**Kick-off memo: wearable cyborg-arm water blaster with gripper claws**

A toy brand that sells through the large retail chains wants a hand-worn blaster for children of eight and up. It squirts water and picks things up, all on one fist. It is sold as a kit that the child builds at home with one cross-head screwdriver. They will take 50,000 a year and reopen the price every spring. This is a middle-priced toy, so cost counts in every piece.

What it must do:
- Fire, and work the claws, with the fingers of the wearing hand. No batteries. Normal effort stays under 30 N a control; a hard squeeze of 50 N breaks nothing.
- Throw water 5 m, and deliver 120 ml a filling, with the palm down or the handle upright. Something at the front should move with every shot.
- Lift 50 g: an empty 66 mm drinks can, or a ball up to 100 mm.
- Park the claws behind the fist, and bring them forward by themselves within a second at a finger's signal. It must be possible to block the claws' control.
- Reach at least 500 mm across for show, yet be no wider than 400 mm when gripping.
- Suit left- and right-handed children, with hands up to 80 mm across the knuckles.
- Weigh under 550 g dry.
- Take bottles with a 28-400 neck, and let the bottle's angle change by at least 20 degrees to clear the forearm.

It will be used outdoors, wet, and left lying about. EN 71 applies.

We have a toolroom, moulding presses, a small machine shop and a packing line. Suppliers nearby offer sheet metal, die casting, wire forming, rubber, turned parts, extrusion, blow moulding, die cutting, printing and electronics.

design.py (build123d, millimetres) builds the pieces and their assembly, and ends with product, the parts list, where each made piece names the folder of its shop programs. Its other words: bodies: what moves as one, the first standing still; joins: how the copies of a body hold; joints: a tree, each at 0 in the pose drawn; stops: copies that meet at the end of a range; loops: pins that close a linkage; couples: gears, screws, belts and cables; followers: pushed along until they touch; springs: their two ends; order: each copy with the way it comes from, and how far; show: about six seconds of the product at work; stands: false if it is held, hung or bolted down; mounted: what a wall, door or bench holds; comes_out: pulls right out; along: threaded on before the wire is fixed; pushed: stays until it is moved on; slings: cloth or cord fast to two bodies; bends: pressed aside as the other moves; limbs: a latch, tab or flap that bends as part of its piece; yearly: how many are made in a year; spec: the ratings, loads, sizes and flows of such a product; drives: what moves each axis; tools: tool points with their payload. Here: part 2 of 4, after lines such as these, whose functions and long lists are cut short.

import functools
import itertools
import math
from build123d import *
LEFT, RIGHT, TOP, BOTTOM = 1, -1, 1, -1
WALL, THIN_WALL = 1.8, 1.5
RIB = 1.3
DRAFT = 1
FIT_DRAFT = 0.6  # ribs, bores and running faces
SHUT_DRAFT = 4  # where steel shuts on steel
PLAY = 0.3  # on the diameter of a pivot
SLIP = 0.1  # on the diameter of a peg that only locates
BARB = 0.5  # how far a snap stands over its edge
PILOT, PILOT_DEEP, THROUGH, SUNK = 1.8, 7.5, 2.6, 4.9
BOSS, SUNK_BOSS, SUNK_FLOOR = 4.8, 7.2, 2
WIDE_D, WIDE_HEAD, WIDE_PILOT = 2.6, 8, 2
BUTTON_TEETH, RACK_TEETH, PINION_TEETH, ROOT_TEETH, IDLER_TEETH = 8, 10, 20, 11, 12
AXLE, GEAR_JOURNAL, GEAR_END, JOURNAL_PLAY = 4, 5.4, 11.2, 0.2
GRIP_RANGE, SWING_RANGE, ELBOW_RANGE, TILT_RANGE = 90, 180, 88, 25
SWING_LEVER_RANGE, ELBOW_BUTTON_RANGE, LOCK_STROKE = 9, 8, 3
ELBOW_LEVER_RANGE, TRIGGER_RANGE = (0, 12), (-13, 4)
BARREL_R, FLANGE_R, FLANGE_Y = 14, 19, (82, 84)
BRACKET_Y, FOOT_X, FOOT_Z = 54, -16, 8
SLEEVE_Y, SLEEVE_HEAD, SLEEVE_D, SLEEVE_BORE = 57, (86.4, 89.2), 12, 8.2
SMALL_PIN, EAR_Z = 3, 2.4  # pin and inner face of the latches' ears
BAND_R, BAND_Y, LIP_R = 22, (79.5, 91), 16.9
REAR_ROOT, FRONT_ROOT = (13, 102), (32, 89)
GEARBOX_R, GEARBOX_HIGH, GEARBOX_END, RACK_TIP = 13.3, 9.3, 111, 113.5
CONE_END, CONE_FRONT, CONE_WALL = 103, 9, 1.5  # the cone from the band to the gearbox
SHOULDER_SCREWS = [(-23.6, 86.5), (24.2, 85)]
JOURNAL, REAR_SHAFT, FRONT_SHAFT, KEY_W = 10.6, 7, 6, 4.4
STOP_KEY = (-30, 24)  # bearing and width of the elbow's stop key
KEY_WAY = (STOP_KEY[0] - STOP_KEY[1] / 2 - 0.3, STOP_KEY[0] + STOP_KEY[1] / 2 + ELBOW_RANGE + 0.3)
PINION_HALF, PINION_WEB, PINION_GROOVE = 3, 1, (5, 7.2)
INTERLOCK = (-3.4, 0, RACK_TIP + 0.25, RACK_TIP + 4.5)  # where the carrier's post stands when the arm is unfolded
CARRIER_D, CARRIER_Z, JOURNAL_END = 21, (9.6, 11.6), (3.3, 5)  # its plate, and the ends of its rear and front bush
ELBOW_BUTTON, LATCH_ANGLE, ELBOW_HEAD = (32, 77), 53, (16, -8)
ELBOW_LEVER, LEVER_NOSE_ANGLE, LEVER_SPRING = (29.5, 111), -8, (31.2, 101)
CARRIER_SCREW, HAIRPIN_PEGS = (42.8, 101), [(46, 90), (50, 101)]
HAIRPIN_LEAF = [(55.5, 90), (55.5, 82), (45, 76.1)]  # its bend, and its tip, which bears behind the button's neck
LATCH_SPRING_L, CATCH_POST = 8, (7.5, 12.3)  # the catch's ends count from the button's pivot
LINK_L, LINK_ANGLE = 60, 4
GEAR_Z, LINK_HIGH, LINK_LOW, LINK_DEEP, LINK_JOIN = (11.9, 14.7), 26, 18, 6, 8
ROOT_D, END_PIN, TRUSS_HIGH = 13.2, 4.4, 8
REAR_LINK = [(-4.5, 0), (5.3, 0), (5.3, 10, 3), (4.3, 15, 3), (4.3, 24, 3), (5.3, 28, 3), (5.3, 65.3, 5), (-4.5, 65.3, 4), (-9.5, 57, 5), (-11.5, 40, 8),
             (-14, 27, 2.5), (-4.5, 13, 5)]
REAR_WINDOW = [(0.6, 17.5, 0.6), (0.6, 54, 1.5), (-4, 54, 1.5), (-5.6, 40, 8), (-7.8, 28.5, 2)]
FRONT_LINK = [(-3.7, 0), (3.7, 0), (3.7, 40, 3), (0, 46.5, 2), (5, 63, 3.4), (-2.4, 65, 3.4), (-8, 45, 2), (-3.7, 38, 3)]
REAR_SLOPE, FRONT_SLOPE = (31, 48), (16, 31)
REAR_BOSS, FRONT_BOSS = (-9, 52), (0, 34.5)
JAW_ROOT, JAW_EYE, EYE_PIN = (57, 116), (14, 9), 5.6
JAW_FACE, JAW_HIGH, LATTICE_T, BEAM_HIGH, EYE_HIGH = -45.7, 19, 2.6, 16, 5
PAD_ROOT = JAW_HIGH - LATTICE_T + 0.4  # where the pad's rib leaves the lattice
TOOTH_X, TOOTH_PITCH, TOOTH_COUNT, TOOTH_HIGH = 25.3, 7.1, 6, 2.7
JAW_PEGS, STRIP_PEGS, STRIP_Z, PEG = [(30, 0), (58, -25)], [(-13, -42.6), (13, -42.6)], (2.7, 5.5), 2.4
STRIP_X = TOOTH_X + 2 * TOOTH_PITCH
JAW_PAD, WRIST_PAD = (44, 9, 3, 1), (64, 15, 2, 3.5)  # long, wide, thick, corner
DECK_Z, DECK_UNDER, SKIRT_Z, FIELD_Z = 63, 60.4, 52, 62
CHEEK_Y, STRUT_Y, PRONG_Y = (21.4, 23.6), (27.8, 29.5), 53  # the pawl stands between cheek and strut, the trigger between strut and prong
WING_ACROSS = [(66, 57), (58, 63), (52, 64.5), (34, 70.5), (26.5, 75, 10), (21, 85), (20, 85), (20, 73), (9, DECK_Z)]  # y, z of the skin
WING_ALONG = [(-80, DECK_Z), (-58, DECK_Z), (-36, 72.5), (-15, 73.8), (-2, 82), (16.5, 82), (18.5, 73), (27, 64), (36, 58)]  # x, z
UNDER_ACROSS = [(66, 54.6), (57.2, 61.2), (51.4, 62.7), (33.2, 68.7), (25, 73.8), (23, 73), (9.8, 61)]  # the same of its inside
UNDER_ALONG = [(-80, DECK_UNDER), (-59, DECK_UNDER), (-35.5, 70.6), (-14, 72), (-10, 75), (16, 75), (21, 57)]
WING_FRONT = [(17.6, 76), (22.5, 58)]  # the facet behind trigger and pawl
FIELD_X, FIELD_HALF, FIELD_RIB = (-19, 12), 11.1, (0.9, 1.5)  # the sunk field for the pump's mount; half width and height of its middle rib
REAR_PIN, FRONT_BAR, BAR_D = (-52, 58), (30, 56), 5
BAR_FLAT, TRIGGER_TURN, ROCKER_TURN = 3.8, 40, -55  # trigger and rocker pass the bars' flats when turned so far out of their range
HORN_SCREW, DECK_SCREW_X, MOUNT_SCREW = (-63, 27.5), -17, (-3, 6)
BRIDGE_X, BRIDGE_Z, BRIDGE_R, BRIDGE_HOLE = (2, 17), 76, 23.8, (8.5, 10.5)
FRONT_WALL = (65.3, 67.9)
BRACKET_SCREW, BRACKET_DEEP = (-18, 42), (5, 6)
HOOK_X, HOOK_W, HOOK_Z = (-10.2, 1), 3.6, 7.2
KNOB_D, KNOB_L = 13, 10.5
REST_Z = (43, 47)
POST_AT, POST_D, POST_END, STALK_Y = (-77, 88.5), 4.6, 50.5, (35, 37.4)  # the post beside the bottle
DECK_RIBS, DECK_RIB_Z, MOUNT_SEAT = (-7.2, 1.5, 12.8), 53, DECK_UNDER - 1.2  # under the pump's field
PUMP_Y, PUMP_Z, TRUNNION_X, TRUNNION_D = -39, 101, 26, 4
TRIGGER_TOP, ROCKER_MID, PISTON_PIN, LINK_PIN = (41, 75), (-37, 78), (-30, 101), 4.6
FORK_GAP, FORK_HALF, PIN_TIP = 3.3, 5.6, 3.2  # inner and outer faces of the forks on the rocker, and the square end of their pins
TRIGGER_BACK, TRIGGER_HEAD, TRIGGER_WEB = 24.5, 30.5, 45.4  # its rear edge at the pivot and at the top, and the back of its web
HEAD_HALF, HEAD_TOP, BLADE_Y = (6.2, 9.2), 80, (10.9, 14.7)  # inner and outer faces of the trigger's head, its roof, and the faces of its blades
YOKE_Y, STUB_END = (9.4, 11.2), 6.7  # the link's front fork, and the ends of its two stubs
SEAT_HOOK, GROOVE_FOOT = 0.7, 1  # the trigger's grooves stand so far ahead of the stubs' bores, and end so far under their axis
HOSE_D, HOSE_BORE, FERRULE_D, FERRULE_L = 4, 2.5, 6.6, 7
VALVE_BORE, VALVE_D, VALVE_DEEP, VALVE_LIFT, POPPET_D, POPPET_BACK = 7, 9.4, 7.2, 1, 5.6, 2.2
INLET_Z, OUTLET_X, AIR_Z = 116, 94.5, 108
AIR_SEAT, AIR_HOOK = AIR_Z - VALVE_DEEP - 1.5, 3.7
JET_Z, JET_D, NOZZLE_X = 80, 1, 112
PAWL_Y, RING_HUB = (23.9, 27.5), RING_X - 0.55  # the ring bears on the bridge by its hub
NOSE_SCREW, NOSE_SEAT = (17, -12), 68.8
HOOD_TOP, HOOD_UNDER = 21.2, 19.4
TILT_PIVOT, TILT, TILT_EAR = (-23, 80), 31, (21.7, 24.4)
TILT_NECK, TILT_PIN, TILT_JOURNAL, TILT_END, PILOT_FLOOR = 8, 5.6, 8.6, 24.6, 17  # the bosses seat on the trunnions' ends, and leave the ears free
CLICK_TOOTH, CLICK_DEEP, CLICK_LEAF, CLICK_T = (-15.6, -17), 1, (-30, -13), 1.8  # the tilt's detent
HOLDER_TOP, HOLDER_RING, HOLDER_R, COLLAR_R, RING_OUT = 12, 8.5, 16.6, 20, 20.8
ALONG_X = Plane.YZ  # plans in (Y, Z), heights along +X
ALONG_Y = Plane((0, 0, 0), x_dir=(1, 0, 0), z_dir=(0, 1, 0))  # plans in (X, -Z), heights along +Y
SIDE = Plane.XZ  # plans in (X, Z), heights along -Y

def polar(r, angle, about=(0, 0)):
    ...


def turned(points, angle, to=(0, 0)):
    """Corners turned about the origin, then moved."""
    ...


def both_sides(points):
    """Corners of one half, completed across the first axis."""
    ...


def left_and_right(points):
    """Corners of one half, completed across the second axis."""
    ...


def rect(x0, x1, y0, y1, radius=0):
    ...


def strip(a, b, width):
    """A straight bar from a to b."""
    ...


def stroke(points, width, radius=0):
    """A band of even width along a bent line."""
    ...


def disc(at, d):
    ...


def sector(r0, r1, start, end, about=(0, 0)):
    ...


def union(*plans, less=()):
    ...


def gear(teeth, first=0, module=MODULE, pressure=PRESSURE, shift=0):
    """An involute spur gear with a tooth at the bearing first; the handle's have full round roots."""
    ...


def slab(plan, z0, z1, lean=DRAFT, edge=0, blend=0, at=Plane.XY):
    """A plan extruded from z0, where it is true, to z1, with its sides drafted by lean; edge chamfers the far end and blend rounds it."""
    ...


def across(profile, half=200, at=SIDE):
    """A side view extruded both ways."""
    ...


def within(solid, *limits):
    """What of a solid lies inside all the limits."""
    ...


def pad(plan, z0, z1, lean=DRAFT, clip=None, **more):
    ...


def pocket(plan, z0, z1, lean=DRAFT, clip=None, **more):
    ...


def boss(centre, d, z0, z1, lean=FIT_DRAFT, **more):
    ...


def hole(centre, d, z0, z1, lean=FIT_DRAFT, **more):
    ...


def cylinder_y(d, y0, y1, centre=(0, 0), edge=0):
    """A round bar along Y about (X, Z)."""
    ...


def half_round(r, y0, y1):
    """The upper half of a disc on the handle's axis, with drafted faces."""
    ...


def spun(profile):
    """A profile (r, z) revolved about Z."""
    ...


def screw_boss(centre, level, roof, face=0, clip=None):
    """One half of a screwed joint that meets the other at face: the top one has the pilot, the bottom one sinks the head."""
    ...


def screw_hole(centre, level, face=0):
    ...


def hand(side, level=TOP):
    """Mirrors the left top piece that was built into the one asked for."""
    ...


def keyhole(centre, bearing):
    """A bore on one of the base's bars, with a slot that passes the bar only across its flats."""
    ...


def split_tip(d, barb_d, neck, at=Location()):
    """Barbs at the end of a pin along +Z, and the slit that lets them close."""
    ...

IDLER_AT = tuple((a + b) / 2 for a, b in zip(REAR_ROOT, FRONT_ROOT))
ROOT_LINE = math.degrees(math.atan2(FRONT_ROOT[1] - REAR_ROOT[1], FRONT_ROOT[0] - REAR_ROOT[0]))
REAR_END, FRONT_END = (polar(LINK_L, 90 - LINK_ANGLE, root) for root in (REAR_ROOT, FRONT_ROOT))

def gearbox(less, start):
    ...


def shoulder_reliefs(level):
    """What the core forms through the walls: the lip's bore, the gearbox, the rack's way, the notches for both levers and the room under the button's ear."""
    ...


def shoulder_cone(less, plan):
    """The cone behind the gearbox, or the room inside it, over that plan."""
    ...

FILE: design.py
def shoulder_half(side, level):
    """Closes round the handle's flange, and tapers to the gearbox that houses the pinion and the rack's end."""
    inside, (lug_x, lug_y) = GEARBOX_HIGH - 1.7, SHOULDER_SCREWS[0]
    with BuildPart() as half:
        add(within(half_round(BAND_R + 1, *BAND_Y), cylinder_y(2 * BAND_R, BAND_Y[0] - 1, BAND_Y[1] + 0.2, edge=1.8)))
        pad(gearbox(0, BAND_Y[1] - 1), 0, GEARBOX_HIGH)
        add(shoulder_cone(0, union(rect(-30, CONE_FRONT, BAND_Y[1] - 1, CONE_END + 1), less=[disc(REAR_ROOT, CARRIER_D + 1.4)])))
        pad([(lug_x - 3.5, lug_y), (-9, lug_y), (-9, CONE_END + 3), (lug_x - 3.5, lug_y + 5.5, 3)], 0, 2.2)  # a flange from the lug to the gearbox
        add(half_round(5.8, GEARBOX_END - 1, RACK_TIP))
        for x, y in SHOULDER_SCREWS:
            pad([(math.copysign(18, x), y - 3.8), (x + math.copysign(3.8, x), y - 3.8, 3.6), (x + math.copysign(3.8, x), y + 3.8, 3.6),
                 (math.copysign(18, x), y + 3.8)], 0, 8.5, edge=0.5)
        butt = turned([(CATCH_POST[0] - 0.1, -3.2), (CATCH_POST[0] - 0.1, 3.2)], LATCH_ANGLE, ELBOW_BUTTON)  # the folded arm's catch butts on it
        pad([(23, 83), (26.5, 79), (27.5, 71.5, 2), (39, 71.5, 2), *butt, (32, 86.8, 1.5), (26, 88)], EAR_Z, EAR_Z + 2, 0)  # the elbow button's ear
        add([*shoulder_reliefs(level), half_round(FLANGE_R + 0.2, FLANGE_Y[0] - 0.3, FLANGE_Y[1] + 0.2), cylinder_y(SLEEVE_D + 0.2, FLANGE_Y[1], BAND_Y[1] - 3)],
            mode=Mode.SUBTRACT)
        add(shoulder_cone(CONE_WALL, rect(-30, 0.6, BAND_Y[1], CONE_END - CONE_WALL)), mode=Mode.SUBTRACT)
        for k in range(2):  # grooves
            pocket(rect(-GEARBOX_HIGH - 1, -2, CONE_END + 0.8 + 3.4 * k, CONE_END + 2.4 + 3.4 * k), GEARBOX_HIGH + 1, GEARBOX_HIGH - 0.6, 0)
        for at in (*turned([(6, 4.6)], LATCH_ANGLE + ELBOW_BUTTON_RANGE, ELBOW_BUTTON), (ELBOW_BUTTON[0] + 5, ELBOW_BUTTON[1] - 3.6)):
            boss(at, 2, 0, EAR_Z, 0)  # the button's two stops
        for x0, x1 in ((-18.4, -13.6), (-12.2, 12.2), (13.6, 18.4)):  # the middle room keys the sleeve's head, and holds it both ways
            pocket(rect(x0, x1, SLEEVE_HEAD[0] - 0.15, SLEEVE_HEAD[1] + 0.2), 0, BAND_R, FIT_DRAFT, clip=cylinder_y(2 * (BAND_R - WALL), *BAND_Y))
        pocket(rect(5, 12, FLANGE_Y[1], SLEEVE_HEAD[0]), 0, 1.5, 0)  # passes the sleeve's rib
        hole(REAR_ROOT, JOURNAL + PLAY, inside - 1, GEARBOX_HIGH + 1, 0)
        pocket(sector(4, 7.9, *KEY_WAY, REAR_ROOT), inside - 1, GEARBOX_HIGH + 1, 0)
        pad(sector((JOURNAL + PLAY) / 2, PINION_GROOVE[1] - 0.08, KEY_WAY[1], KEY_WAY[0] + 360, REAR_ROOT), inside, PINION_WEB + 0.15, FIT_DRAFT,
            edge=0.3)  # the pinion runs on this open ring
        hole(ELBOW_BUTTON, SMALL_PIN + PLAY, 2, 5, 0)
        for at in SHOULDER_SCREWS:
            screw_hole(at, level)
        hand(side, level)
    return half.part


def carrier_half(side, level):
    """Turns in the shoulder's ring bore, and bears both link roots and the idler."""
    under, over = CARRIER_Z
    plate = union(disc(REAR_ROOT, CARRIER_D), [(16, 93), (26, 91), (26.5, 83, 4), (38, 80.5, 3), (49.5, 86, 4), (49, 94, 3), (53, 98, 2), (53, 104, 2), (41, 108, 4),
                                               (34, 115, 4), (29.5, 120, 2), (23, 120, 2), (22, 114, 3), (16, 110)])
    seat_x, seat_y = LEVER_SPRING[0] + LATCH_SPRING_L, LEVER_SPRING[1]
    with BuildPart() as half:
        pad(plate, under, over, 0)
        boss(REAR_ROOT, JOURNAL, under, JOURNAL_END[0])
        pad(sector(4.5, 7.6, STOP_KEY[0] - STOP_KEY[1] / 2, STOP_KEY[0] + STOP_KEY[1] / 2, REAR_ROOT), under, GEARBOX_HIGH - 1.7, 0)
        boss(FRONT_ROOT, FRONT_SHAFT + 3.2, under, JOURNAL_END[1])
        boss(IDLER_AT, AXLE, over, GEAR_Z[1], edge=0.4)
        pad(turned(rect(*CATCH_POST, -2.6, 0.7), LATCH_ANGLE, ELBOW_BUTTON), 0, under, -FIT_DRAFT)  # the elbow button's catch
        post = [(x - REAR_ROOT[0], y - REAR_ROOT[1], r) for x, y, r in rect(*INTERLOCK, 0.4)]
        pad(turned(post, -ELBOW_RANGE, REAR_ROOT), 0, under, -FIT_DRAFT)  # unfolded, it bars the rack, so that the links can't be driven into each other
        screw_boss(CARRIER_SCREW, level, under)
        pad(rect(seat_x - 2, CARRIER_SCREW[0] - 1.8, seat_y - 3.3, seat_y + 3.3), 0, under, -FIT_DRAFT)
        pocket(rect(seat_x - 3, seat_x, seat_y - 2.15, seat_y + 2.15), 0, 2.15, 0)  # seats the lever's spring
        boss(ELBOW_LEVER, SUNK_BOSS, EAR_Z, under, -FIT_DRAFT)
        pad(turned(rect(1.72, 4, -15.6, -13.5), ELBOW_LEVER_RANGE[1], ELBOW_LEVER), 0, under, -FIT_DRAFT)  # stops the pulled lever
        for at in HAIRPIN_PEGS:
            boss(at, 4, 3.1, under, -FIT_DRAFT)
            boss(at, PEG, 3.1, 0.2, 0, edge=0.3)
        if level == TOP:
            boss(ELBOW_LEVER, BOSS, EAR_Z, -EAR_Z)
            hole(ELBOW_LEVER, 4.4, over, PILOT_DEEP - EAR_Z + 1.5)
        hole(REAR_ROOT, REAR_SHAFT + PLAY, over, 3)
        hole(FRONT_ROOT, FRONT_SHAFT + PLAY, over, 4)
        screw_hole(CARRIER_SCREW, level)
        screw_hole(ELBOW_LEVER, level, face=-EAR_Z)
        hand(side, level)
    return half.part


def make_left_shoulder_top():
    return shoulder_half(LEFT, TOP)


def make_left_shoulder_bottom():
    return shoulder_half(LEFT, BOTTOM)


def make_right_shoulder_top():
    return shoulder_half(RIGHT, TOP)


def make_right_shoulder_bottom():
    return shoulder_half(RIGHT, BOTTOM)


def make_left_carrier_top():
    return carrier_half(LEFT, TOP)


def make_left_carrier_bottom():
    return carrier_half(LEFT, BOTTOM)


def make_right_carrier_top():
    return carrier_half(RIGHT, TOP)


def make_right_carrier_bottom():
    return carrier_half(RIGHT, BOTTOM)


def key(play=0):
    """Two flats, which time the rear links to the pinion."""
    return union(disc((0, 0), REAR_SHAFT - 0.4 + play), less=[rect(way * (KEY_W + play) / 2, way * 5, -5, 5) for way in (1, -1)])


def make_shoulder_pinion():
    """Runs by its grooves on the shoulder's rings. Laid in with its lug against their end, it is timed to the rack; there it also stops the open claw."""
    with BuildPart() as pinion:
        pad(gear(PINION_TEETH, 180), -PINION_HALF, PINION_HALF, 0)
        for way in (1, -1):
            pocket(sector(*PINION_GROOVE, KEY_WAY[1] - 0.5, KEY_WAY[1] + 341), way * PINION_HALF, way * PINION_WEB, 0)
            pocket(key(0.2).rotate(Axis.Z, -LINK_ANGLE), 0, way * PINION_HALF, 0)
            pocket(key(0.2).rotate(Axis.Z, -LINK_ANGLE), way * (PINION_HALF - 0.5), way * PINION_HALF, -40)  # lead-in
    return pinion.part


def make_idler_gear():
    with BuildPart() as idler:
        pad(gear(IDLER_TEETH, 180 / IDLER_TEETH), 0, GEAR_Z[1] - GEAR_Z[0], 0)
        hole((0, 0), AXLE + PLAY, 0, 3, 0)
    return idler.part


def finger_dish():
    x, y = ELBOW_HEAD
    return spun([(0, y - 30), (5.6, y - 30), (5.6, y - 1.6), (4.6, y + 1.2), (0, y + 1.2)]).moved(Pos(x, 0) * ALONG_Y.location)


def make_elbow_button():
    """Pushed outward, its hook leaves the carrier's catch."""
    x, y = ELBOW_HEAD
    face = CATCH_POST[1] + 0.2
    hook = turned([(0, 2.6), (0, -1), (6, 0.9), (face, 0.9), (face, -0.5), (face + 0.9, -0.5), (16.5, 3.6), (3, 3.6)], LATCH_ANGLE)
    with BuildPart() as button:
        for way in (1, -1):
            pad(union(disc((0, 0), 5.6), hook, [(0, -2.6), (x - 5, -2.6), (x - 5, y + 2), (x + 4, y + 2), (x + 4, -1.4), (x - 5, -0.4), (0, 1.2)]), 0,
                way * 2.1, 0)
            boss((0, 0), SMALL_PIN, way * 2.1, way * (EAR_Z + 2), 0, edge=0.4)
            add(within(slab(rect(x - 8, x + 8, y - 1.6, y + 4.4), 0, way * 8, FIT_DRAFT), cylinder_y(14.4, y + 5, y - 1.7, (x, 0), edge=0.8)))
        add(finger_dish(), mode=Mode.SUBTRACT)
    return button.part


def make_hairpin_spring():
    """The elbow button's spring, on two pegs of the carrier; its tip is drawn into the button."""
    a, b = HAIRPIN_PEGS
    with BuildPart() as spring:
        plan = union(disc(a, 5), disc(b, 5), stroke([(a[0] + 1, a[1] + 1), (51, 94), (b[0] + 1, b[1] - 1)], 1.6, 3),
                     stroke([(a[0] + 1.5, a[1]), *HAIRPIN_LEAF], 0.9, 2.4),
                     less=[disc(a, PEG + 0.1), disc(b, PEG + 0.1)])
        for way in (1, -1):
            pad(plan, 0, way * 3, 0)
    return spring.part


def make_elbow_lever():
    """A latch: it rides up a ramp as the arm unfolds, and drops into a square notch that locks until its tail is pulled. Its origin is the pivot."""
    here = lambda p: (p[0] - ELBOW_LEVER[0], p[1] - ELBOW_LEVER[1])
    (seat_x, seat_y), knob, eye = here(LEVER_SPRING), (16.5, -2), disc((0, 0), BOSS + PLAY)
    heel = [polar(GEARBOX_R + 0.02, angle) for angle in (-6.4, -11, -16)]  # lies on the gearbox
    nose = turned([(GEARBOX_R + 0.2, 1.8), (GEARBOX_R - 1.45, 1.8), (GEARBOX_R - 1.9, -1), *heel], LEVER_NOSE_ANGLE, here(REAR_ROOT))
    with BuildPart() as lever:
        arm = [(-2, -2), *nose, (seat_x, seat_y - 4.2), (seat_x, -2)]
        pad(union(disc((0, 0), 8), arm, stroke([(2, 0), (9, -0.5), (16, -2)], 3), disc(knob, 4.4), less=[eye]), -2.1, 2.1, 0)
        boss((seat_y, 0), 2.8, seat_x, seat_x + 2, 0, edge=0.4, at=ALONG_X)
        for way in (1, -1):
            boss(knob, 4.4, way * 2.1, way * 6, blend=1)
    return lever.part


# ---- Links, truss and jaws

def under_crown(rear, less):
    """What lies so far under a link's cranked back."""
    start, end = REAR_SLOPE if rear else FRONT_SLOPE
    return across([(-30, 0), (-30, LINK_HIGH - less), (start, LINK_HIGH - less, 8), (end, LINK_LOW - less, 8), (90, LINK_LOW - less), (90, 0)], 40, ALONG_X)


def link_half(side, level, rear):
    """One of a pair of links: a cranked channel with a toothed root, along +Y from that root."""
    plan, joint, low, high = (REAR_LINK if rear else FRONT_LINK), (REAR_BOSS if rear else FRONT_BOSS), LINK_LOW - LINK_DEEP, LINK_HIGH - LINK_DEEP
    if rear:
        channels = [stroke([(0, 7.8), (-1.4, 14.6), (-10.9, 27.8), (-8.6, 40), (-7.9, 46.5)], 2.8, 2), rect(2.1, 3.7, 29, 55),
                    [(-8, 56.8), (-3, 55.6), (-3.9, 58.6), (-3.9, 63)]]
    else:
        channels = [rect(-2.2, 2.2, 7.8, 29.5), [(-2.2, 39.3), (1.9, 39.3), (-1.6, 46.3), (1, 55), (-3.6, 55), (-6.3, 45.2)]]
    with BuildPart() as link:
        pad(union(plan, less=[REAR_WINDOW] if rear else ()), low - 1, LINK_HIGH + 1, FIT_DRAFT, clip=under_crown(rear, 0))
        top = [e for f in link.faces() if f.normal_at().Z > 0.5 for e in f.edges()]
        fillet([e for e in top if sum(e.is_same(o) for o in top) == 1 and e.center().Y > 0.5], 0.9)
        if rear:
            pad(rect(joint[0] - 4.4, joint[0] + 3, joint[1] - 9, joint[1] + 4.4, 3.4), low - 1, LINK_LOW - 2.5, 5, blend=1)  # flank round the screw
        add(under_crown(rear, LINK_DEEP), mode=Mode.SUBTRACT)
        for channel in channels:
            pocket(channel, low - 1, LINK_HIGH, FIT_DRAFT, clip=under_crown(rear, 1.7))
        boss((0, 0), ROOT_D, high, LINK_HIGH + 0.4, blend=0.7)
        boss((0, 0), ROOT_D, high, GEAR_Z[1], DRAFT)
        pad(gear(ROOT_TEETH, ROOT_LINE + LINK_ANGLE + (0 if rear else 180)), GEAR_Z[1], GEAR_Z[0], FIT_DRAFT)
        boss((0, 0), REAR_SHAFT if rear else FRONT_SHAFT, GEAR_Z[0], 3.1 if rear else JOURNAL_END[1], edge=0 if rear else 0.3)
        if rear:
            pad(key(0.08), 3.1, 0.2, edge=0.3)
        for angle in range(45, 360, 90):  # spokes in the root's cap
            pocket(sector(2.4, 5, angle - 31, angle + 31), LINK_HIGH + 1, GEAR_Z[1] + 1.5, FIT_DRAFT)
        hole((0, 0), 2.4, 0, GEAR_Z[0] + 1)
        hole((0, 0), 2.2, LINK_HIGH + 1, GEAR_Z[1])
        boss((0, LINK_L), 7, low, TRUSS_HIGH + 0.3)
        boss((0, LINK_L), 6, LINK_LOW - 1, LINK_LOW + 0.8, 0, blend=0.6)
        boss((0, LINK_L), END_PIN, TRUSS_HIGH + 0.3, 4, edge=0.4)
        hole((0, LINK_L), 2.4, 4, LINK_LOW - 1)
        boss(joint, SUNK_BOSS + 0.1, low + 0.6, level * LINK_JOIN, 0.55)
        screw_hole(joint, level, face=LINK_JOIN)
        hand(side, level)
    return link.part


def make_left_rear_link_top():
    return link_half(LEFT, TOP, True)


def make_left_rear_link_bottom():
    return link_half(LEFT, BOTTOM, True)


def make_right_rear_link_top():
    return link_half(RIGHT, TOP, True)


def make_right_rear_link_bottom():
    return link_half(RIGHT, BOTTOM, True)


def make_left_front_link_top():
    return link_half(LEFT, TOP, False)


def make_left_front_link_bottom():
    return link_half(LEFT, BOTTOM, False)


def make_right_front_link_top():
    return link_half(RIGHT, TOP, False)


def make_right_front_link_bottom():
    return link_half(RIGHT, BOTTOM, False)


def make_truss():
    """A ribbed frame with two pivots and two eyes for the jaw; its origin is the rear pivot."""
    here = lambda p: (p[0] - REAR_END[0], p[1] - REAR_END[1])
    front, big = here(FRONT_END), here(JAW_ROOT)
    small = (big[0] + JAW_EYE[0], big[1] + JAW_EYE[1])
    rim = [(-4.2, -7, 2), (-4.2, 5.5, 2), (4, 9, 3), (19, 9.4, 2), (57.5, -26, 3), (57.5, -35), (52, -35), (51.5, -28.5), (48.5, -27), (44.6, -31.5),
           (42.6, -42), (37.8, -42), (39.5, -31), (35.5, -28.5), (30, -30.5, 1), (20.6, -22, 2)]
    windows = [[(24, -7, 0.5), (46, -23.8, 0.5), (43.2, -27.6), (36.6, -25), (30.8, -27), (24, -21, 1)], [(2, -6.2), (8, -0.6), (15.6, -5.6), (13.6, -12.6)]]
    bays = [[(-2.6, 3.6), (4.2, 7.4), (7.2, 7.5), (7.2, 1.2), (4, 1.2), (3, 3.6)], [(8.5, 7.5), (17.4, 7.8), (16.4, -1), (15.4, -3.6), (8.5, 0.9)],
            [(18.8, 7.5), (33.2, -5.8), (28.4, -8.4), (22.4, -3.8), (21.6, -0.2), (18, 0.8)],
            [(34.3, -6.8), (44.2, -15.9), (40.6, -17.7), (29.6, -9.3)],
            [(45.3, -16.9), (55.8, -26.6), (55.8, -28), (53, -27.4), (48.6, -25.2), (47.4, -22.9), (41.8, -18.6)],
            [(17, -5.8), (22.6, -5.8), (22.6, -10.5), (15.7, -10.5)], [(16.6, -16), (22.6, -16), (22.6, -21.4), (21.2, -20.6)], rect(53.3, 56.1, -33, -29.4),
            [(-2.6, -4.2), (-2.6, -6.2), (13, -15.8), (13.9, -14.2), (-0.4, -5.6), (-0.4, -4.2)],
            [(40.8, -31.4), (39.2, -40.6), (41.5, -40.6), (43.2, -31), (42.2, -29), (39.6, -28)]]
    with BuildPart() as truss:
        plan = union(rim, disc(big, SUNK_BOSS + 3.2), disc(small, EYE_PIN + 3), less=windows)
        pad(plan, 0, TRUSS_HIGH - 1, FIT_DRAFT, clip=across([(-9, 0), (-9, 9), (28, 9), (36, EYE_HIGH), (70, EYE_HIGH), (70, 0)]))
        for bay in bays:
            pocket([(x, y, 0.7) for x, y, *_ in bay], TRUSS_HIGH, THIN_WALL / 2, FIT_DRAFT, blend=0.55)
        for at in ((0, 0), front):
            boss(at, END_PIN + 3.2, 0, TRUSS_HIGH)
            hole(at, END_PIN + PLAY, TRUSS_HIGH, 0)
        boss((19, -2.6), 5, 0, TRUSS_HIGH - 0.4)
        hole((19, -2.6), 2.4, 0, TRUSS_HIGH, -FIT_DRAFT)
        hole(big, SUNK_BOSS + 0.1, 0, TRUSS_HIGH, -FIT_DRAFT)
        hole(small, EYE_PIN + SLIP, 0, TRUSS_HIGH, -FIT_DRAFT)
        mirror(about=Plane.XY)
    return truss.part


def jaw_teeth(first=TOOTH_X, count=TOOTH_COUNT):
    return [(first + k * TOOTH_PITCH + dx, JAW_FACE - dy, r) for k in range(count)
            for dx, dy, r in ((-2.4, 0, 0.8), (-1, TOOTH_HIGH, 0.8), (1, TOOTH_HIGH, 0.8), (2.4, 0, 0.8))]


def under_lattice(less):
    """What lies so far under the face of a jaw's lattice."""
    return across([(-9, -1), (-9, 8 - less), (20, JAW_HIGH - less), (62, JAW_HIGH - less), (82, 11 - less), (82, -1)])


def jaw_reliefs():
    """The room under the lattice, and the slot that passes the truss."""
    return [within(slab([(5, -62), (74, -62), (74, -44.5), (62.2, -44.5), (58.2, -36.8, 4), (40.7, -16.8, 4), (5, -3.4)], 0, JAW_HIGH, FIT_DRAFT),
                   slab(rect(5.8, 73, -60, 0), 0, JAW_HIGH, SHUT_DRAFT), under_lattice(LATTICE_T)),
            slab([(-9, -7.5), (5, -7.5), (8, 0), (19, 6), (22, 20), (-9, 20)], 0, EYE_HIGH + 0.05, SHUT_DRAFT)]


def jaw_half(side, level):
    """A hollow beam with a finned tip, and a lattice that carries the toothed bar; its origin is the screwed eye."""
    beam = [(4.5, 5, 2), (14, 15, 3), (50.6, -4, 4), (76, -36.5, 3), (76, -45, 1.5), (61.5, -45), (57.6, -37.3, 4), (40.3, -17.3, 4), (5.3, -4.3, 2)]
    room = [(7, 4.4, 1), (14.4, 12.6, 1.5), (49.4, -5.4, 2.5), (74.2, -37.2, 1.5), (74.2, -42.8), (63.3, -42.8), (59.7, -35.8, 5), (41.7, -15.3, 5),
            (7.6, -2.6, 1)]
    roof = lambda less: across([(-9, -1), (-9, 13.4 - less), (8, 13.4 - less), (16, BEAM_HIGH - less), (46, BEAM_HIGH - less), (80, 11.5 - less), (80, -1)])
    bevel = lambda less: slab([(-9, -60), (96 - 1.7 * less, -60), (77.5 - less, -34.5 - 0.6 * less), (51.5 - 0.7 * less, -2 - less), (14, 17.5 - 1.3 * less),
                               (-9, 17.5 - 1.3 * less)], 9.5 - 0.3 * less, 17, 40).fuse(slab(rect(-20, 99, -70, 30), -1, 9.5 - 0.3 * less, 0))
    lattice = [(7, -3.6), (7, -9, 2), (18.8, -23, 2), (18.8, JAW_FACE, 0.8), *jaw_teeth(), (65.5, JAW_FACE), (68, -52, 0.7), (70.5, JAW_FACE), (70.5, -41),
               (61, -37.5), (41.4, -15.8, 3), (11, -4)]
    windows = [[(13, -9.4, 0.5), (35, -17.8, 0.5), (21.5, -20, 1)], [(23, -25.5, 1.5), (39.5, -22.5, 1.5), (54, -38.7, 1), (23, -38.7, 1)]]
    with BuildPart() as jaw:
        add(within(slab(beam, 0, BEAM_HIGH + 0.5), roof(0), bevel(0)))
        for k in range(5):  # fins
            y = -33.4 - 2.7 * k
            pad(rect(57.6 + 1.8 * k, 78.5, y - 1.4, y), 0, JAW_HIGH, FIT_DRAFT, clip=across([(40, -1), (40, 17.2), (62, 17.2), (80, 12.4), (80, -1)]))
        pad(union(lattice, less=windows), 0, JAW_HIGH + 1, FIT_DRAFT, clip=under_lattice(0))
        boss((0, 0), 13.6, 0, 14, DRAFT, blend=1)
        boss(JAW_EYE, 10, 0, BEAM_HIGH + 0.6, DRAFT, blend=0.7)
        boss(JAW_PEGS[0], 6.6, 0, BEAM_HIGH + 0.8, DRAFT, blend=0.6)
        pocket(room, 0, BEAM_HIGH, clip=within(roof(THIN_WALL), bevel(THIN_WALL)))
        add(jaw_reliefs(), mode=Mode.SUBTRACT)
        pad(rect(19.4, 64, JAW_FACE + 0.3, JAW_FACE + 1.9), PAD_ROOT, STRIP_Z[1], FIT_DRAFT)  # bears the pad
        hole((0, 0), 10.6, EYE_HIGH, 12.2)
        boss((0, 0), SUNK_BOSS, 0, 13, -FIT_DRAFT)
        boss(JAW_EYE, 9, EYE_HIGH + 0.05, BEAM_HIGH - 1, -FIT_DRAFT)  # backs the pin right down to the truss
        boss(JAW_EYE, EYE_PIN, EYE_HIGH + 0.05, 0.2, edge=0.3)
        hole(JAW_EYE, 3.2, 0.2, BEAM_HIGH - 2.4)
        hole(JAW_EYE, 5.6, BEAM_HIGH + 1, BEAM_HIGH, 0)
        pocket(turned(rect(-2.4, 2.4, -0.6, 0.6), 62, JAW_EYE), BEAM_HIGH, BEAM_HIGH - 0.6, 0)
        hole(JAW_PEGS[0], 3.6, BEAM_HIGH + 1, BEAM_HIGH + 0.1, 0)
        add([slab(disc(at, 1.8), 8, JAW_HIGH + 1, 0).cut(under_lattice(0.6)) for at in ((38, -18.8), (20.8, -22.8))], mode=Mode.SUBTRACT)  # dimples
        for a, b, rungs in ((beam[1], beam[2], range(6, 36, 7)), (beam[2], beam[3], (4, 11))):  # a ladder along the seam
            bearing = math.degrees(math.atan2(b[1] - a[1], b[0] - a[0]))
            for s in rungs:
                pad(turned(rect(s, s + 5, -1, 0.7), bearing, a[:2]), 0, 3, 0)
        pocket(turned([(12.5, 1), (13.5, -0.8), (19.5, -0.8), (20.5, 1)], -27.4, beam[1][:2]), 8.5, BEAM_HIGH + 1, -DRAFT)
        screw_hole((0, 0), level)
        if level == TOP:
            hole((0, 0), 5.2, 15, 9.5)
        for at in JAW_PEGS:
            boss(at, 4.4, 0, BEAM_HIGH, -FIT_DRAFT, clip=roof(1))
            if level == TOP:
                hole(at, PEG, 0, 10)
            else:
                boss(at, PEG - SLIP, 0, -4, edge=0.4)
        for x, y in STRIP_PEGS:
            boss((STRIP_X + x, y), 4, STRIP_Z[1], PAD_ROOT, -FIT_DRAFT)
            boss((STRIP_X + x, y), PEG - SLIP, STRIP_Z[1], 0.6, edge=0.4)
        hand(side, level)
    return jaw.part


def make_left_jaw_top():
    return jaw_half(LEFT, TOP)


def make_left_jaw_bottom():
    return jaw_half(LEFT, BOTTOM)


def make_right_jaw_top():
    return jaw_half(RIGHT, TOP)


def make_right_jaw_bottom():
    return jaw_half(RIGHT, BOTTOM)


def make_jaw_strip():
    """Lies on two pegs of a jaw half; its spacers meet those of the other strip, so the jaw's screw shuts both in."""
    with BuildPart() as toothed:
        pad([(-18.5, -39.6, 1), (-18.5, JAW_FACE), *jaw_teeth(TOOTH_X - STRIP_X, 5), (18.5, JAW_FACE), (18.5, -39.6, 1)], *STRIP_Z, 0)
        for at in STRIP_PEGS:
            boss(at, 4.6, STRIP_Z[0], 0.05, 0)
            hole(at, PEG, 0, STRIP_Z[1], 0)
    return toothed.part


def foam_pad(long, wide, thick, corner):
    with BuildPart() as foam:
        with BuildSketch():
            RectangleRounded(long, wide, corner)
        extrude(amount=thick)
    return foam.part


def make_jaw_pad():
    return foam_pad(*JAW_PAD)


# ---- Base and brackets

def front_wall(plan=None):
    """The base's drafted front wall, against which the front plate and the nose are screwed."""
    return slab(plan or rect(*FRONT_WALL, -40, 40), SKIRT_Z, 105, 0.55)


def tilt_seats(out=TILT_END + 1):
    """What a slide forms in an ear: the bore of a pivot boss, and above it a slot that passes only the holder's trunnion."""
    (x, z), half = TILT_PIVOT, TILT_PIN / 2 + 0.1
    return slab(union(disc(TILT_PIVOT, TILT_JOURNAL + PLAY), rect(x - half, x + half, z, z + 9)), -CHEEK_Y[0], -out, 0, at=SIDE)


def under_wings(section, side_view):
    """What lies under both outlines: the wings fall outward from the bridge, and in facets toward the horns and the front bars."""
    return within(across(left_and_right([(section[0][0], 40), *section]), at=ALONG_X), across([(side_view[0][0], 40), *side_view, (side_view[-1][0], 40)]))


def pump_field(way, more=0, out=0):
    return rect(FIELD_X[0] - more, FIELD_X[1] + more, way * (-PUMP_Y - FIELD_HALF - more), way * (-PUMP_Y + FIELD_HALF + more + out), 1 + more)


def arch(r, half):
    """The bridge's section: a round arch over upright sides."""
    return across(union(disc((0, BRIDGE_Z), 2 * r), rect(-half, half, 40, BRIDGE_Z), less=[rect(way * half, way * 40, 40, BRIDGE_Z) for way in (1, -1)]),
                  at=ALONG_X)


def air_slot(centre, more):
    """Passes the air valve's collar and its two hooks, or a tube."""
    x, y = centre
    return union(disc(centre, FERRULE_D + 0.2 + 2 * more),
                 rect(x - VALVE_D / 2 - 0.1 - more, x + VALVE_D / 2 + 0.1 + more, y - 1.45 - more, y + 1.45 + more, 0.6 * more))


def base_reliefs():
    """The rooms under the wings, the chin, the bridge, the rear pins and the front bars."""
    cheek, (x, z) = CHEEK_Y[1] + 0.1, FRONT_BAR
    hollow = [(-48.2, 0), (-48.7, 9.5, 14), (-55.9, 22.7, 5), (-69.2, 23.7, 2.2), (-69.2, 31.5, 2.2), (-59.8, 33.2, 4), (-39.1, 33.2, 6), (-27.3, 48.2, 5),
              (-25.5, 55.8, 2.2), (-18.6, 59.2, 3), (9.9, 59.2, 18), (20.6, 57.8), (20.6, cheek), (-37.6, cheek), (-37.6, 0)]
    room = within(slab(both_sides(hollow), SKIRT_Z, 80, FIT_DRAFT), under_wings(UNDER_ACROSS, UNDER_ALONG))
    left = [slab([(-56.7, 30), (-56.7, 65), (-40, 65), (-40, 47.8), (-26, 47.8), (-26, 30)], SKIRT_Z, REAR_PIN[1], SHUT_DRAFT),
            *(within(slab(rect(x - 6, x + 6, y0 - 0.15, y1 + 0.15), SKIRT_Z, z, FIT_DRAFT), slab(rect(x - 4.6, x + 3.6, 0, 70), SKIRT_Z, z + 1, SHUT_DRAFT))
              for y0, y1 in ((CHEEK_Y[1], STRUT_Y[0]), (STRUT_Y[1], PRONG_Y))),
            slab(air_slot(BRIDGE_HOLE, 0.8), AIR_SEAT - AIR_HOOK, 85, -DRAFT)]
    return [room.cut(*(slab(pump_field(way, 1.6, 14), DECK_UNDER, 81, -DRAFT) for way in (1, -1))),
            within(across([(60, SKIRT_Z), (71, SKIRT_Z), (71, SKIRT_Z + 8.4)]), slab(rect(55, 70, -26, 26), SKIRT_Z, DECK_Z, SHUT_DRAFT)),
            within(slab(rect(BRIDGE_X[0] - 5, BRIDGE_X[1] - THIN_WALL, -22.1, 22.1), SKIRT_Z, 100, FIT_DRAFT), arch(BRIDGE_R - WALL, 23),
                   slab(rect(BRIDGE_X[0] - 3.2, 40, -40, 40), SKIRT_Z, 100, 3)), *left,
            *(solid.mirror(Plane.XZ) for solid in left)]


def click_notches():
    """The side view of the rib in which the collar's tooth clicks, at both ends of the tilt and half way."""
    tip = CRADLE.from_local_coords((CLICK_TOOTH[0], 0, CLICK_TOOTH[1]))
    r, first = math.hypot(*CLICK_TOOTH), math.degrees(math.atan2(tip.Z - TILT_PIVOT[1], tip.X - TILT_PIVOT[0]))
    flank = math.degrees(1.3 * CLICK_DEEP / r)
    ridge = [polar(r - high, first - tilt + aside, TILT_PIVOT) for tilt in (0, TILT_RANGE / 2, TILT_RANGE)
             for aside, high in ((flank, CLICK_DEEP), (0, 0), (-flank, CLICK_DEEP))]
    return [(CLICK_LEAF[1] + 1, SKIRT_Z), (CLICK_LEAF[1] + 1, ridge[0][1]), *ridge, (CLICK_LEAF[0] - 1, ridge[-1][1] - 1), (CLICK_LEAF[0] - 1, SKIRT_Z)]

def make_base():
    (inner, outer), (tilt_x, tilt_z), skin = CHEEK_Y, TILT_PIVOT, under_wings(WING_ACROSS, WING_ALONG)
    deck = [(-50, 0), (-50.5, 9, 12), (-57, 21, 4), (-71, 22, 4), (-71, 33, 4), (-60, 35, 6), (-40, 35, 4), (-29, 49, 4), (-27, 57, 4), (-19, 61, 5),
            (10, 61, 20), (33.5, 58, 2), (33.5, inner), (-35.8, inner), (-35.8, 0)]
    cheek = [(BRIDGE_X[1] - 1, SKIRT_Z), (BRIDGE_X[1] - 1, BRIDGE_Z + 1), (23, 68, 3), (50, 68, 3), (63, 84), (FRONT_WALL[1] - 0.8, 84), (FRONT_WALL[1] - 0.4, SKIRT_Z)]
    ear = [(tilt_x - 8.5, 72), (tilt_x - 6.3, tilt_z + 5.4, 4), (tilt_x + 6.3, tilt_z + 5.4, 4), (tilt_x + 8.5, 72)]
    facet = across([(WING_FRONT[0][0], 99), *WING_FRONT, (WING_FRONT[1][0] + 0.2, SKIRT_Z - 1), (45, SKIRT_Z - 1), (45, 99)])
    with BuildPart() as base:
        pad(both_sides(deck), SKIRT_Z, 90, FIT_DRAFT, clip=skin)
        for way in (1, -1):
            for y0, y1 in ((outer, STRUT_Y[0]), (STRUT_Y[1], PRONG_Y)):  # the pawl's way, and the trigger's
                pocket(rect(15, 40, way * y0, way * y1), SKIRT_Z, 90, -FIT_DRAFT, clip=facet)
            pad(rect(10, 70, way * inner, way * outer), SKIRT_Z, 90, FIT_DRAFT, clip=across(cheek))
        pad(rect(-43, -40.5, -4, 4), DECK_Z - 1, CRADLE.from_local_coords((-RING_OUT, 0, HOLDER_RING)).Z)  # the bottle holder rests on it
        pad(rect(BRIDGE_X[1] - 1, FRONT_WALL[0] + 1, -1.1, 1.1), SKIRT_Z, 58.6)  # spine under the drum
        pad(rect(BRIDGE_X[0] - 0.2, BRIDGE_X[1] + 0.2, -30, 30), SKIRT_Z, 105, FIT_DRAFT, clip=arch(BRIDGE_R, 23))
        add(within(front_wall(), across(left_and_right([(22.5, 40), (22, 89), (13, 99)]), at=ALONG_X)))
        for way in (1, -1):
            pad(air_slot((BRIDGE_HOLE[0], way * BRIDGE_HOLE[1]), 1.9), 88, AIR_SEAT, FIT_DRAFT)
        add(base_reliefs(), mode=Mode.SUBTRACT)
        for way in (1, -1):
            wide = lambda x0, x1, y0, y1, r=0: rect(x0, x1, way * y0, way * y1, r)
            pad(wide(tilt_x - 9, tilt_x + 9, TILT_EAR[0] - 0.1, TILT_EAR[1] + 0.1), 72, 90, FIT_DRAFT, clip=across(ear))
            add(tilt_seats() if way > 0 else tilt_seats().mirror(Plane.XZ), mode=Mode.SUBTRACT)
            for plan in (*(wide(x - 0.6, x + 0.6, outer - 0.6, 50.5) for x in DECK_RIBS), wide(-27.4, 20.7, 49.9, 51.1)):  # carry the pump's tipping load
                pad(plan, DECK_RIB_Z, 80, -FIT_DRAFT, clip=skin.moved(Pos(0, 0, -1.5)))
            pocket(wide(22.2, 31.9, PRONG_Y + THIN_WALL, 56.7), SKIRT_Z, 58.6, FIT_DRAFT)  # cores the prong
            pocket(pump_field(way), FIELD_Z, 85, -DRAFT)  # the pump's mount goes on either side
            pad(wide(FIELD_X[0] - 0.5, FIELD_X[1] + 0.5, -PUMP_Y - FIELD_RIB[0], -PUMP_Y + FIELD_RIB[0]), FIELD_Z, FIELD_Z + FIELD_RIB[1], 5)
            for k in (1, -1):
                y = -PUMP_Y + k * MOUNT_SCREW[1]
                pocket(wide(-17.5, -9, y - 3.3, y + 3.3, 0.8), DECK_UNDER, DECK_Z, -DRAFT)
                pad(wide(DECK_RIBS[0], DECK_RIBS[1], y - 3.4, y + 3.4), DECK_UNDER, MOUNT_SEAT, 0)
                hole((MOUNT_SCREW[0], way * y), THROUGH, MOUNT_SEAT, DECK_Z, 0)
            pocket(wide(-8, 4, BRACKET_Y - 2.2, BRACKET_Y + 2.2, 0.6), DECK_UNDER, 70, -FIT_DRAFT)  # takes the bracket's tabs
            hole((DECK_SCREW_X, way * BRACKET_Y), THROUGH, DECK_UNDER, DECK_Z, 0)
            hole((DECK_SCREW_X, way * BRACKET_Y), SUNK, DECK_UNDER + SUNK_FLOOR, 70, -FIT_DRAFT)
            hole((HORN_SCREW[0], way * HORN_SCREW[1]), WIDE_D + 0.3, DECK_UNDER, DECK_Z + 1, 0)
            for (x, z), y0, y1, end in ((REAR_PIN, 34, 43, BRACKET_Y - 0.1), (FRONT_BAR, outer - 1, 49, PRONG_Y + 1)):
                flats = [slab(wide(x - 5, x + 5, 0, y1), z + up * BAR_FLAT / 2, z + up * BAR_D, 0) for up in (1, -1)]
                add(cylinder_y(BAR_D, way * y0, way * end, (x, z), edge=0.4).cut(*flats))
            add(cylinder_y(BAR_D + 1.6, way * (PRONG_Y + 1), way * (HEAD_HALF[1] + PLAY - PUMP_Y), FRONT_BAR, edge=0.3))  # guides the trigger
            for z in (REAR_PIN[1] + 3, REAR_PIN[1] - 3):
                pad([(REAR_PIN[0] - 3.8, way * 42.4, 1), (-33.1, way * 42.4), (-29.9, way * 46.4), (REAR_PIN[0] - 3.8, way * 46.4, 1)], REAR_PIN[1], z)  # strut
            pocket(air_slot((BRIDGE_HOLE[0], way * BRIDGE_HOLE[1]), 0), AIR_SEAT - AIR_HOOK, AIR_Z, -FIT_DRAFT)
            hole((way * NOSE_SCREW[0], JET_Z + NOSE_SCREW[1]), THROUGH, FRONT_WALL[0] - 0.5, FRONT_WALL[1] + 1, 0, at=ALONG_X)
        pad(rect(*CLICK_LEAF, -2.5, inner + 1, 0.8), SKIRT_Z, SKIRT_Z + CLICK_T, 0)  # the tilt's detent: a leaf with three notches
        pad(rect(*CLICK_LEAF, -1.8, 1.8), SKIRT_Z + CLICK_T, 62, FIT_DRAFT, clip=across(click_notches()))
        pocket(rect(FRONT_WALL[0] - 1, FRONT_WALL[1] + 1, -2.8, 2.8), JET_Z + HOOD_UNDER - 1.6, 105, 0)  # takes the sight's foot
    return base.part


def bracket_reliefs():
    """The rooms under an outer bracket's hooks, and the slot for the inner one's foot."""
    return [*(slab(rect(x - 0.7, x + HOOK_W + 0.7, SKIRT_Z - 0.7, DECK_UNDER + 0.15), 0, HOOK_Z, SHUT_DRAFT) for x in HOOK_X),
            slab(rect(FOOT_X - 2.6, FOOT_X + 2.6, FOOT_Z - 1, FOOT_Z + 8.5), 0, 2.6, 0)]


def bracket_half(side, inner):
    """Half of a strut from the handle to the base, drawn in (X, Z). The inner one takes the screws; the outer one hooks over the base's skirt."""
    top, deep, level = SKIRT_Z - 0.3, BRACKET_DEEP[not inner], TOP if inner else BOTTOM
    plan = union([(5, FOOT_Z), (-1, 23.5, 8), (-12, 38.5, 2), (7, 48.5, 2), (9.6, top), (-20, top, 3), (-34, 45.6, 3), (-44, 47.5, 2), (-47, 44, 2),
                  (-47, 36, 2), (-40, 29, 3), (-22.4, 10.6, 2), (-20.3, FOOT_Z)], less=[disc((0, 0), 2 * BARREL_R + 0.2)])
    room = [(0.8, 16), (-2.7, 22.6, 6), (-14.8, 39, 2), (3, 48.8), (3, 50), (-19.7, 50, 2), (-33.8, 43.8, 4), (-43.4, 45.5), (-45.2, 43.3), (-45.2, 36.8),
            (-38.7, 30.3, 2), (-20.8, 11.6), (-18, 11.6), (-18, 9.8), (-14, 9.8), (-14, 11.6), (-11.6, 11.6), (-7, 14.6)]
    with BuildPart() as half:
        pad(plan, 0, deep, edge=0.8)
        for x in () if inner else HOOK_X:
            pad(rect(x, x + HOOK_W, 48.6, DECK_UNDER - 0.4, 0.8), 0, HOOK_Z + 1.7, FIT_DRAFT, edge=0.5)
        if not inner:  # the corner knob, on its stalk
            pad(strip((-42.5, 45), REAR_PIN, 5.6), 0, 4.6, edge=0.5)
            boss(REAR_PIN, KNOB_D, 0, KNOB_L, DRAFT, blend=1.2)
            hole(REAR_PIN, KNOB_D - 2 * WALL, 0, KNOB_L - 2.4)
            pad(turned(rect(-5, 5, -RIB / 2, RIB / 2), 126, REAR_PIN), 0, KNOB_L - 2, -FIT_DRAFT)
            pocket(union(disc(REAR_PIN, 9.4), less=[disc(REAR_PIN, 8)]), KNOB_L + 1, KNOB_L - 0.8, 0)
            pocket(turned(rect(-4.3, 4.3, -0.6, 0.6), 20, REAR_PIN), KNOB_L + 1, KNOB_L - 0.8, 0)
        pocket(room, 0, deep - THIN_WALL, blend=0.5)
        pad([(-5, top - 1), (-0.6, top - 1), (-0.6, DECK_UNDER + 0.2), (3.6, DECK_UNDER + 0.2), (3.6, DECK_Z + 1.5, 0.8), (-7.6, DECK_Z + 1.5, 0.8),
             (-7.6, DECK_UNDER + 0.2), (-5, DECK_UNDER + 0.2)], 0, 2, 0)  # tab
        screw_boss(BRACKET_SCREW, level, deep - 1, face=-2)
        if inner:
            pad(stroke([(-43, 47.3), (REAR_PIN[0] + 2, REAR_PIN[1] - 2.5)], 4), 0, 3, 0)  # stalk, with a fork under the base's rear pin
            pad(union(disc(REAR_PIN, BAR_D + 4.6), less=[disc(REAR_PIN, BAR_D + 0.1),
                                               rect(REAR_PIN[0] - BAR_D / 2 - 0.05, REAR_PIN[0] + BAR_D / 2 + 0.05, REAR_PIN[1], 70)]), 0, 3, 0)
            pocket(disc(REAR_PIN, BAR_D + 0.1), 0, 5, 0)
            pad(rect(-3, 1, BARREL_R - 2.4, BARREL_R + 1), 0, 3, 0)  # tab in the barrel
            pad(rect(FOOT_X - 2.4, FOOT_X + 2.4, FOOT_Z + 1, FOOT_Z + 8.3), 0, deep - 1, -FIT_DRAFT)
            pad(rect(FOOT_X - 2.4, FOOT_X + 2.4, FOOT_Z, FOOT_Z + 8.3), 0, -2.4, FIT_DRAFT)
            for way in (1, -1):
                pad(rect(DECK_SCREW_X - 2.4, DECK_SCREW_X + 2.4, top + 0.1 - 1.5 * (way > 0), DECK_UNDER), 0, way * 2.4, 0)
            add([slab(disc((FOOT_X, 0), PILOT), FOOT_Z - 1, FOOT_Z + 7, 0, at=ALONG_Y),
                 slab(disc((DECK_SCREW_X, 0), PILOT), DECK_UNDER + 1, DECK_UNDER - 7, 0, at=ALONG_Y)], mode=Mode.SUBTRACT)
            screw_hole(BRACKET_SCREW, level, face=-2)
        else:
            add(bracket_reliefs(), mode=Mode.SUBTRACT)
            boss(BRACKET_SCREW, 12, deep - 1, deep + 0.8, 0, edge=0.5)
            boss((-42, 43), 6, deep - 1, deep + 0.8, 0, edge=0.5)
            pocket(turned(rect(-3.5, 3.5, -0.5, 0.5), 130, (-42, 43)), deep + 1, deep + 0.1, 0)
            for row in range(3):  # dimples
                for k in range(4 - abs(row - 1)):
                    hole(turned([(3 * k + 1.5 * abs(row - 1), 2.7 * (row - 1))], 132, (-35.5, 31.6))[0], 1.5, deep + 1, deep - 0.5, 0)
            for k in range(4):  # grooves
                pocket(turned(rect(0, 6, -0.5, 0.5), 0, (-25 - 4 * k, 15 + 4.1 * k)), deep + 1, deep - 0.5, 0)
            for a, b in (((-12, 29), (-30, 29)), ((-11, 27.5), (-18, 15))):
                pocket(strip(a, b, 1), deep + 1, deep - 0.5, 0)
            screw_hole(BRACKET_SCREW, level, face=-2)
        if inner != (side == LEFT):
            mirror(about=Plane.XY, mode=Mode.REPLACE)
    return half.part


def make_left_inner_bracket():
    return bracket_half(LEFT, True)


def make_left_outer_bracket():
    return bracket_half(LEFT, False)


def make_right_inner_bracket():
    return bracket_half(RIGHT, True)


def make_right_outer_bracket():
    return bracket_half(RIGHT, False)


def stalk_room(out=STALK_Y[1] + 0.2):
    """What lies outside the stalk's drafted inner face."""
    return slab(rect(POST_AT[0] - 9, HORN_SCREW[0] + 4, STALK_Y[0] - 0.6, out), REST_Z[1], POST_AT[1] + 7, FIT_DRAFT)


def make_wrist_rest():
    """A padded bar under the horns. From its left end a stalk rises past the horn, with a flared post that stands out beside the bottle."""
    (x, y), (post_x, post_z), (inner, outer), r = HORN_SCREW, POST_AT, STALK_Y, POST_D / 2
    stalk = [(x - 7.6, REST_Z[1]), (x - 8.2, 66, 20), (post_x - 6.5, post_z + 5, 4), (post_x + 4, post_z + 5, 4), (x - 0.6, 66, 20), (x, REST_Z[1])]
    post = spun([(0, inner + 0.5), (r + 1.6, inner + 0.5), (r + 1.6, outer), (r, outer + 3, 3), (r - 0.15, POST_END, 0.6), (0, POST_END)])
    with BuildPart() as rest:
        pad(rect(x - 9, x + 9, -34, outer + 0.2, 1.5), REST_Z[1], REST_Z[0], blend=1)
        pocket(rect(x - 7.4, x + 7.4, -32.4, inner - 0.6, 1), REST_Z[1], REST_Z[0] + THIN_WALL)
        add(within(stalk_room(), across(stalk)))
        add(post.moved(Pos(post_x, 0, post_z) * ALONG_Y.location))
        for way in (1, -1):
            boss((x, way * y), 5.6, DECK_UNDER, REST_Z[0] + 1, -FIT_DRAFT)
            pad(rect(x - 8, x + 8, way * y - 0.6, way * y + 0.6), REST_Z[0] + 1, SKIRT_Z - 1, FIT_DRAFT)
            hole((x, way * y), WIDE_PILOT, DECK_UNDER, DECK_UNDER - PILOT_DEEP, 0)
            hole((x, way * y), 3, REST_Z[0], DECK_UNDER - PILOT_DEEP - 1.5)
    return rest.part


def make_wrist_pad():
    return foam_pad(*WRIST_PAD)


# ---- Trigger and pump

def trigger_bores(out=12):
    """What four slides form in the trigger: the keyhole on the base's bar, the window in its roof, and in each side the bore for a stub of the link.
    A groove leads down into the front of that bore, over a lip behind which the stub snaps in; the link's pull draws it under the hook at the back."""
    (x, z), r, lip = TRIGGER_TOP, (LINK_PIN + PLAY) / 2, STUB_END + BARB
    groove = [(out, z - GROOVE_FOOT), (lip, z - GROOVE_FOOT), (lip, z + r + 0.6), (STUB_END - 0.1, HEAD_TOP + 0.5), (out, HEAD_TOP + 0.5)]
    seat = cylinder_y(2 * r, HEAD_HALF[0] - 0.5, out, TRIGGER_TOP).fuse(slab(groove, x + SEAT_HOOK - r, x + SEAT_HOOK + r, 0, at=ALONG_X))
    return [across(keyhole(FRONT_BAR, 180 + TRIGGER_TURN), out), seat, seat.mirror(Plane.XZ),
            slab(rect(x - 2.5, x + 3.2, -4.2, 4.2, 0.8), HEAD_TOP - WALL - 0.6, HEAD_TOP + out, -DRAFT)]


def trigger_reliefs():
    """What lies behind the trigger's blades, and the room in its head."""
    edge = [(TRIGGER_HEAD, 68, 4), (TRIGGER_BACK, 60.5, 2), (TRIGGER_BACK, 51, 2), (35.5, 43.5, 5), (45, 31, 6), (44.5, 14, 15), (43.5, -9)]
    return [across([(0, 100), (TRIGGER_HEAD, 100), *edge, (43.5, -30), (0, -30)], 40),
            within(slab(rect(-HEAD_HALF[0] - 0.3, HEAD_HALF[0] + 0.3, 45, HEAD_TOP - WALL + 0.1, 0.9), 22, 55, FIT_DRAFT, at=ALONG_X),
                   across([(20, 82), (TRIGGER_WEB, 82), (TRIGGER_WEB + 0.4, 57.4, 6), (50, 50.8), (20, 48.7)]))]


def make_trigger():
    """A closed head with two windows, and two grooved blades between which the index finger reaches the cross bar."""
    (room, head), (inner, outer) = HEAD_HALF, BLADE_Y
    front = lambda less: across([(20, 85), (47.2 - less, 85), (47.6 - less, 58, 6), (61 - less, 36, 6), (62.5 - less, 29, 10), (60 - less, 12),
                                 (55.5 - less, -7.7, 4), (20, -8.2)])
    with BuildPart() as trigger:
        pad(left_and_right([(head + 0.1, HEAD_TOP + 0.1, 0.8), (head + 0.1, 50, 6), (outer + 0.2, 32, 6), (outer + 0.2, -10)]), 22, 64, 0.55, clip=front(0), at=ALONG_X)
        pocket(left_and_right([(room - 1, 51.5, 2), (inner - 0.3, 31.4, 3), (inner - 0.3, -11)]), 22, 64, -0.55, at=ALONG_X)
        add(across(rect(42, 47.8, -6, 6, 1.4), inner + 1))
        add(trigger_reliefs(), mode=Mode.SUBTRACT)
        pocket(rect(-outer + 1.3, outer - 1.3, -4.4, 4.4, 0.8), 43, 47.8 - WALL, at=ALONG_X)  # cores the cross bar
        for way in (1, -1):
            middle = [(way * (head - 0.7), 46), (way * (inner + outer) / 2, 31.7), (way * (inner + outer) / 2, -3)]
            add(slab(stroke(middle, 1.6, 4), 64, 48, FIT_DRAFT, at=ALONG_X).cut(front(5)), mode=Mode.SUBTRACT)
            pocket(stroke([(middle[1][0], 30), (middle[1][0], 8)], 1.6), 43, 53, FIT_DRAFT, at=ALONG_X)  # cores the blade from behind
        pocket(rect(-4.2, 4.2, 58.5, 63.5, 0.8), TRIGGER_WEB - 1, 49, -DRAFT, at=ALONG_X)
        add(trigger_bores(), mode=Mode.SUBTRACT)
    return trigger.part


LINK_SPAN = math.dist(ROCKER_MID, TRIGGER_TOP)
LINK_SLOPE = math.degrees(math.atan2(TRIGGER_TOP[1] - ROCKER_MID[1], TRIGGER_TOP[0] - ROCKER_MID[0]))


def fork_bore(way, out=FORK_HALF + 1):
    """Takes a cross pin: its shank in the cheek on that side, its tip in the other."""
    half = (PIN_TIP + SLIP) / 2
    return cylinder_y(LINK_PIN + SLIP, way * out, 0).fuse(slab(rect(-half, half, -half, half, 0.3), 0, way * FORK_HALF, 0, at=SIDE))


def make_pump_link():
    """Pulls the rocker. Its front fork snaps over the trigger's head, and carries the post that works the pawl. Its origin is the rear pin."""
    span, (inner, outer), post_end = LINK_SPAN, YOKE_Y, -PUMP_Y - PAWL_Y[0] + PLAY
    plan = union(both_sides([(-4.5, FORK_HALF), (13, FORK_HALF, 3), (23, 3.2, 8), (54, 3.2, 4), (62, outer, 2), (span + 4.5, outer)]),
                 less=[rect(-5, 8, -FORK_GAP, FORK_GAP), rect(65, span + 5, -inner, inner, 1)])
    side = both_sides([(-4.3, 4.3, 4), (12, 4.3, 10), (23, 3, 10), (54, 3, 10), (64, 4.3, 10), (span + 4.3, 4.3, 4)])
    with BuildPart() as link:
        pad(plan, 0, 5, FIT_DRAFT, clip=across(side))
        for bay in (both_sides([(9.5, 3.5), (13, 3.5), (23, 1.7), (53, 1.7)]), both_sides([(54.5, 1.7), (62.4, inner), (63.3, inner)])):
            pocket(bay, 5, 0.9, FIT_DRAFT)
        mirror(about=Plane.XY)
        add(fork_bore(RIGHT), mode=Mode.SUBTRACT)
        add([cylinder_y(LINK_PIN, way * (inner + 0.5), way * STUB_END, (span, 0), edge=0.2) for way in (1, -1)])
        add([cylinder_y(LINK_PIN, outer - 0.5, post_end, (span, 0)), cylinder_y(LINK_PIN + 2, post_end, post_end + 1.4, (span, 0), edge=0.4)])
    return link.part


def make_cross_pin():
    """Goes through a fork and the rocker's eye, and snaps out behind; its square end keeps the slit in line with the load, which can't close it."""
    neck = 2 * FORK_HALF + 0.2
    with BuildPart() as pin:
        boss((0, 0), LINK_PIN + 1.8, 0, -1.2, 0, edge=0.4)
        boss((0, 0), LINK_PIN, 0, FORK_HALF + FORK_GAP - 0.1, 0, edge=0.2)
        pad(rect(-PIN_TIP / 2, PIN_TIP / 2, -PIN_TIP / 2, PIN_TIP / 2, 0.5), 0, neck, 0)
        split_tip(PIN_TIP, PIN_TIP + 2 * BARB, neck)
    return pin.part
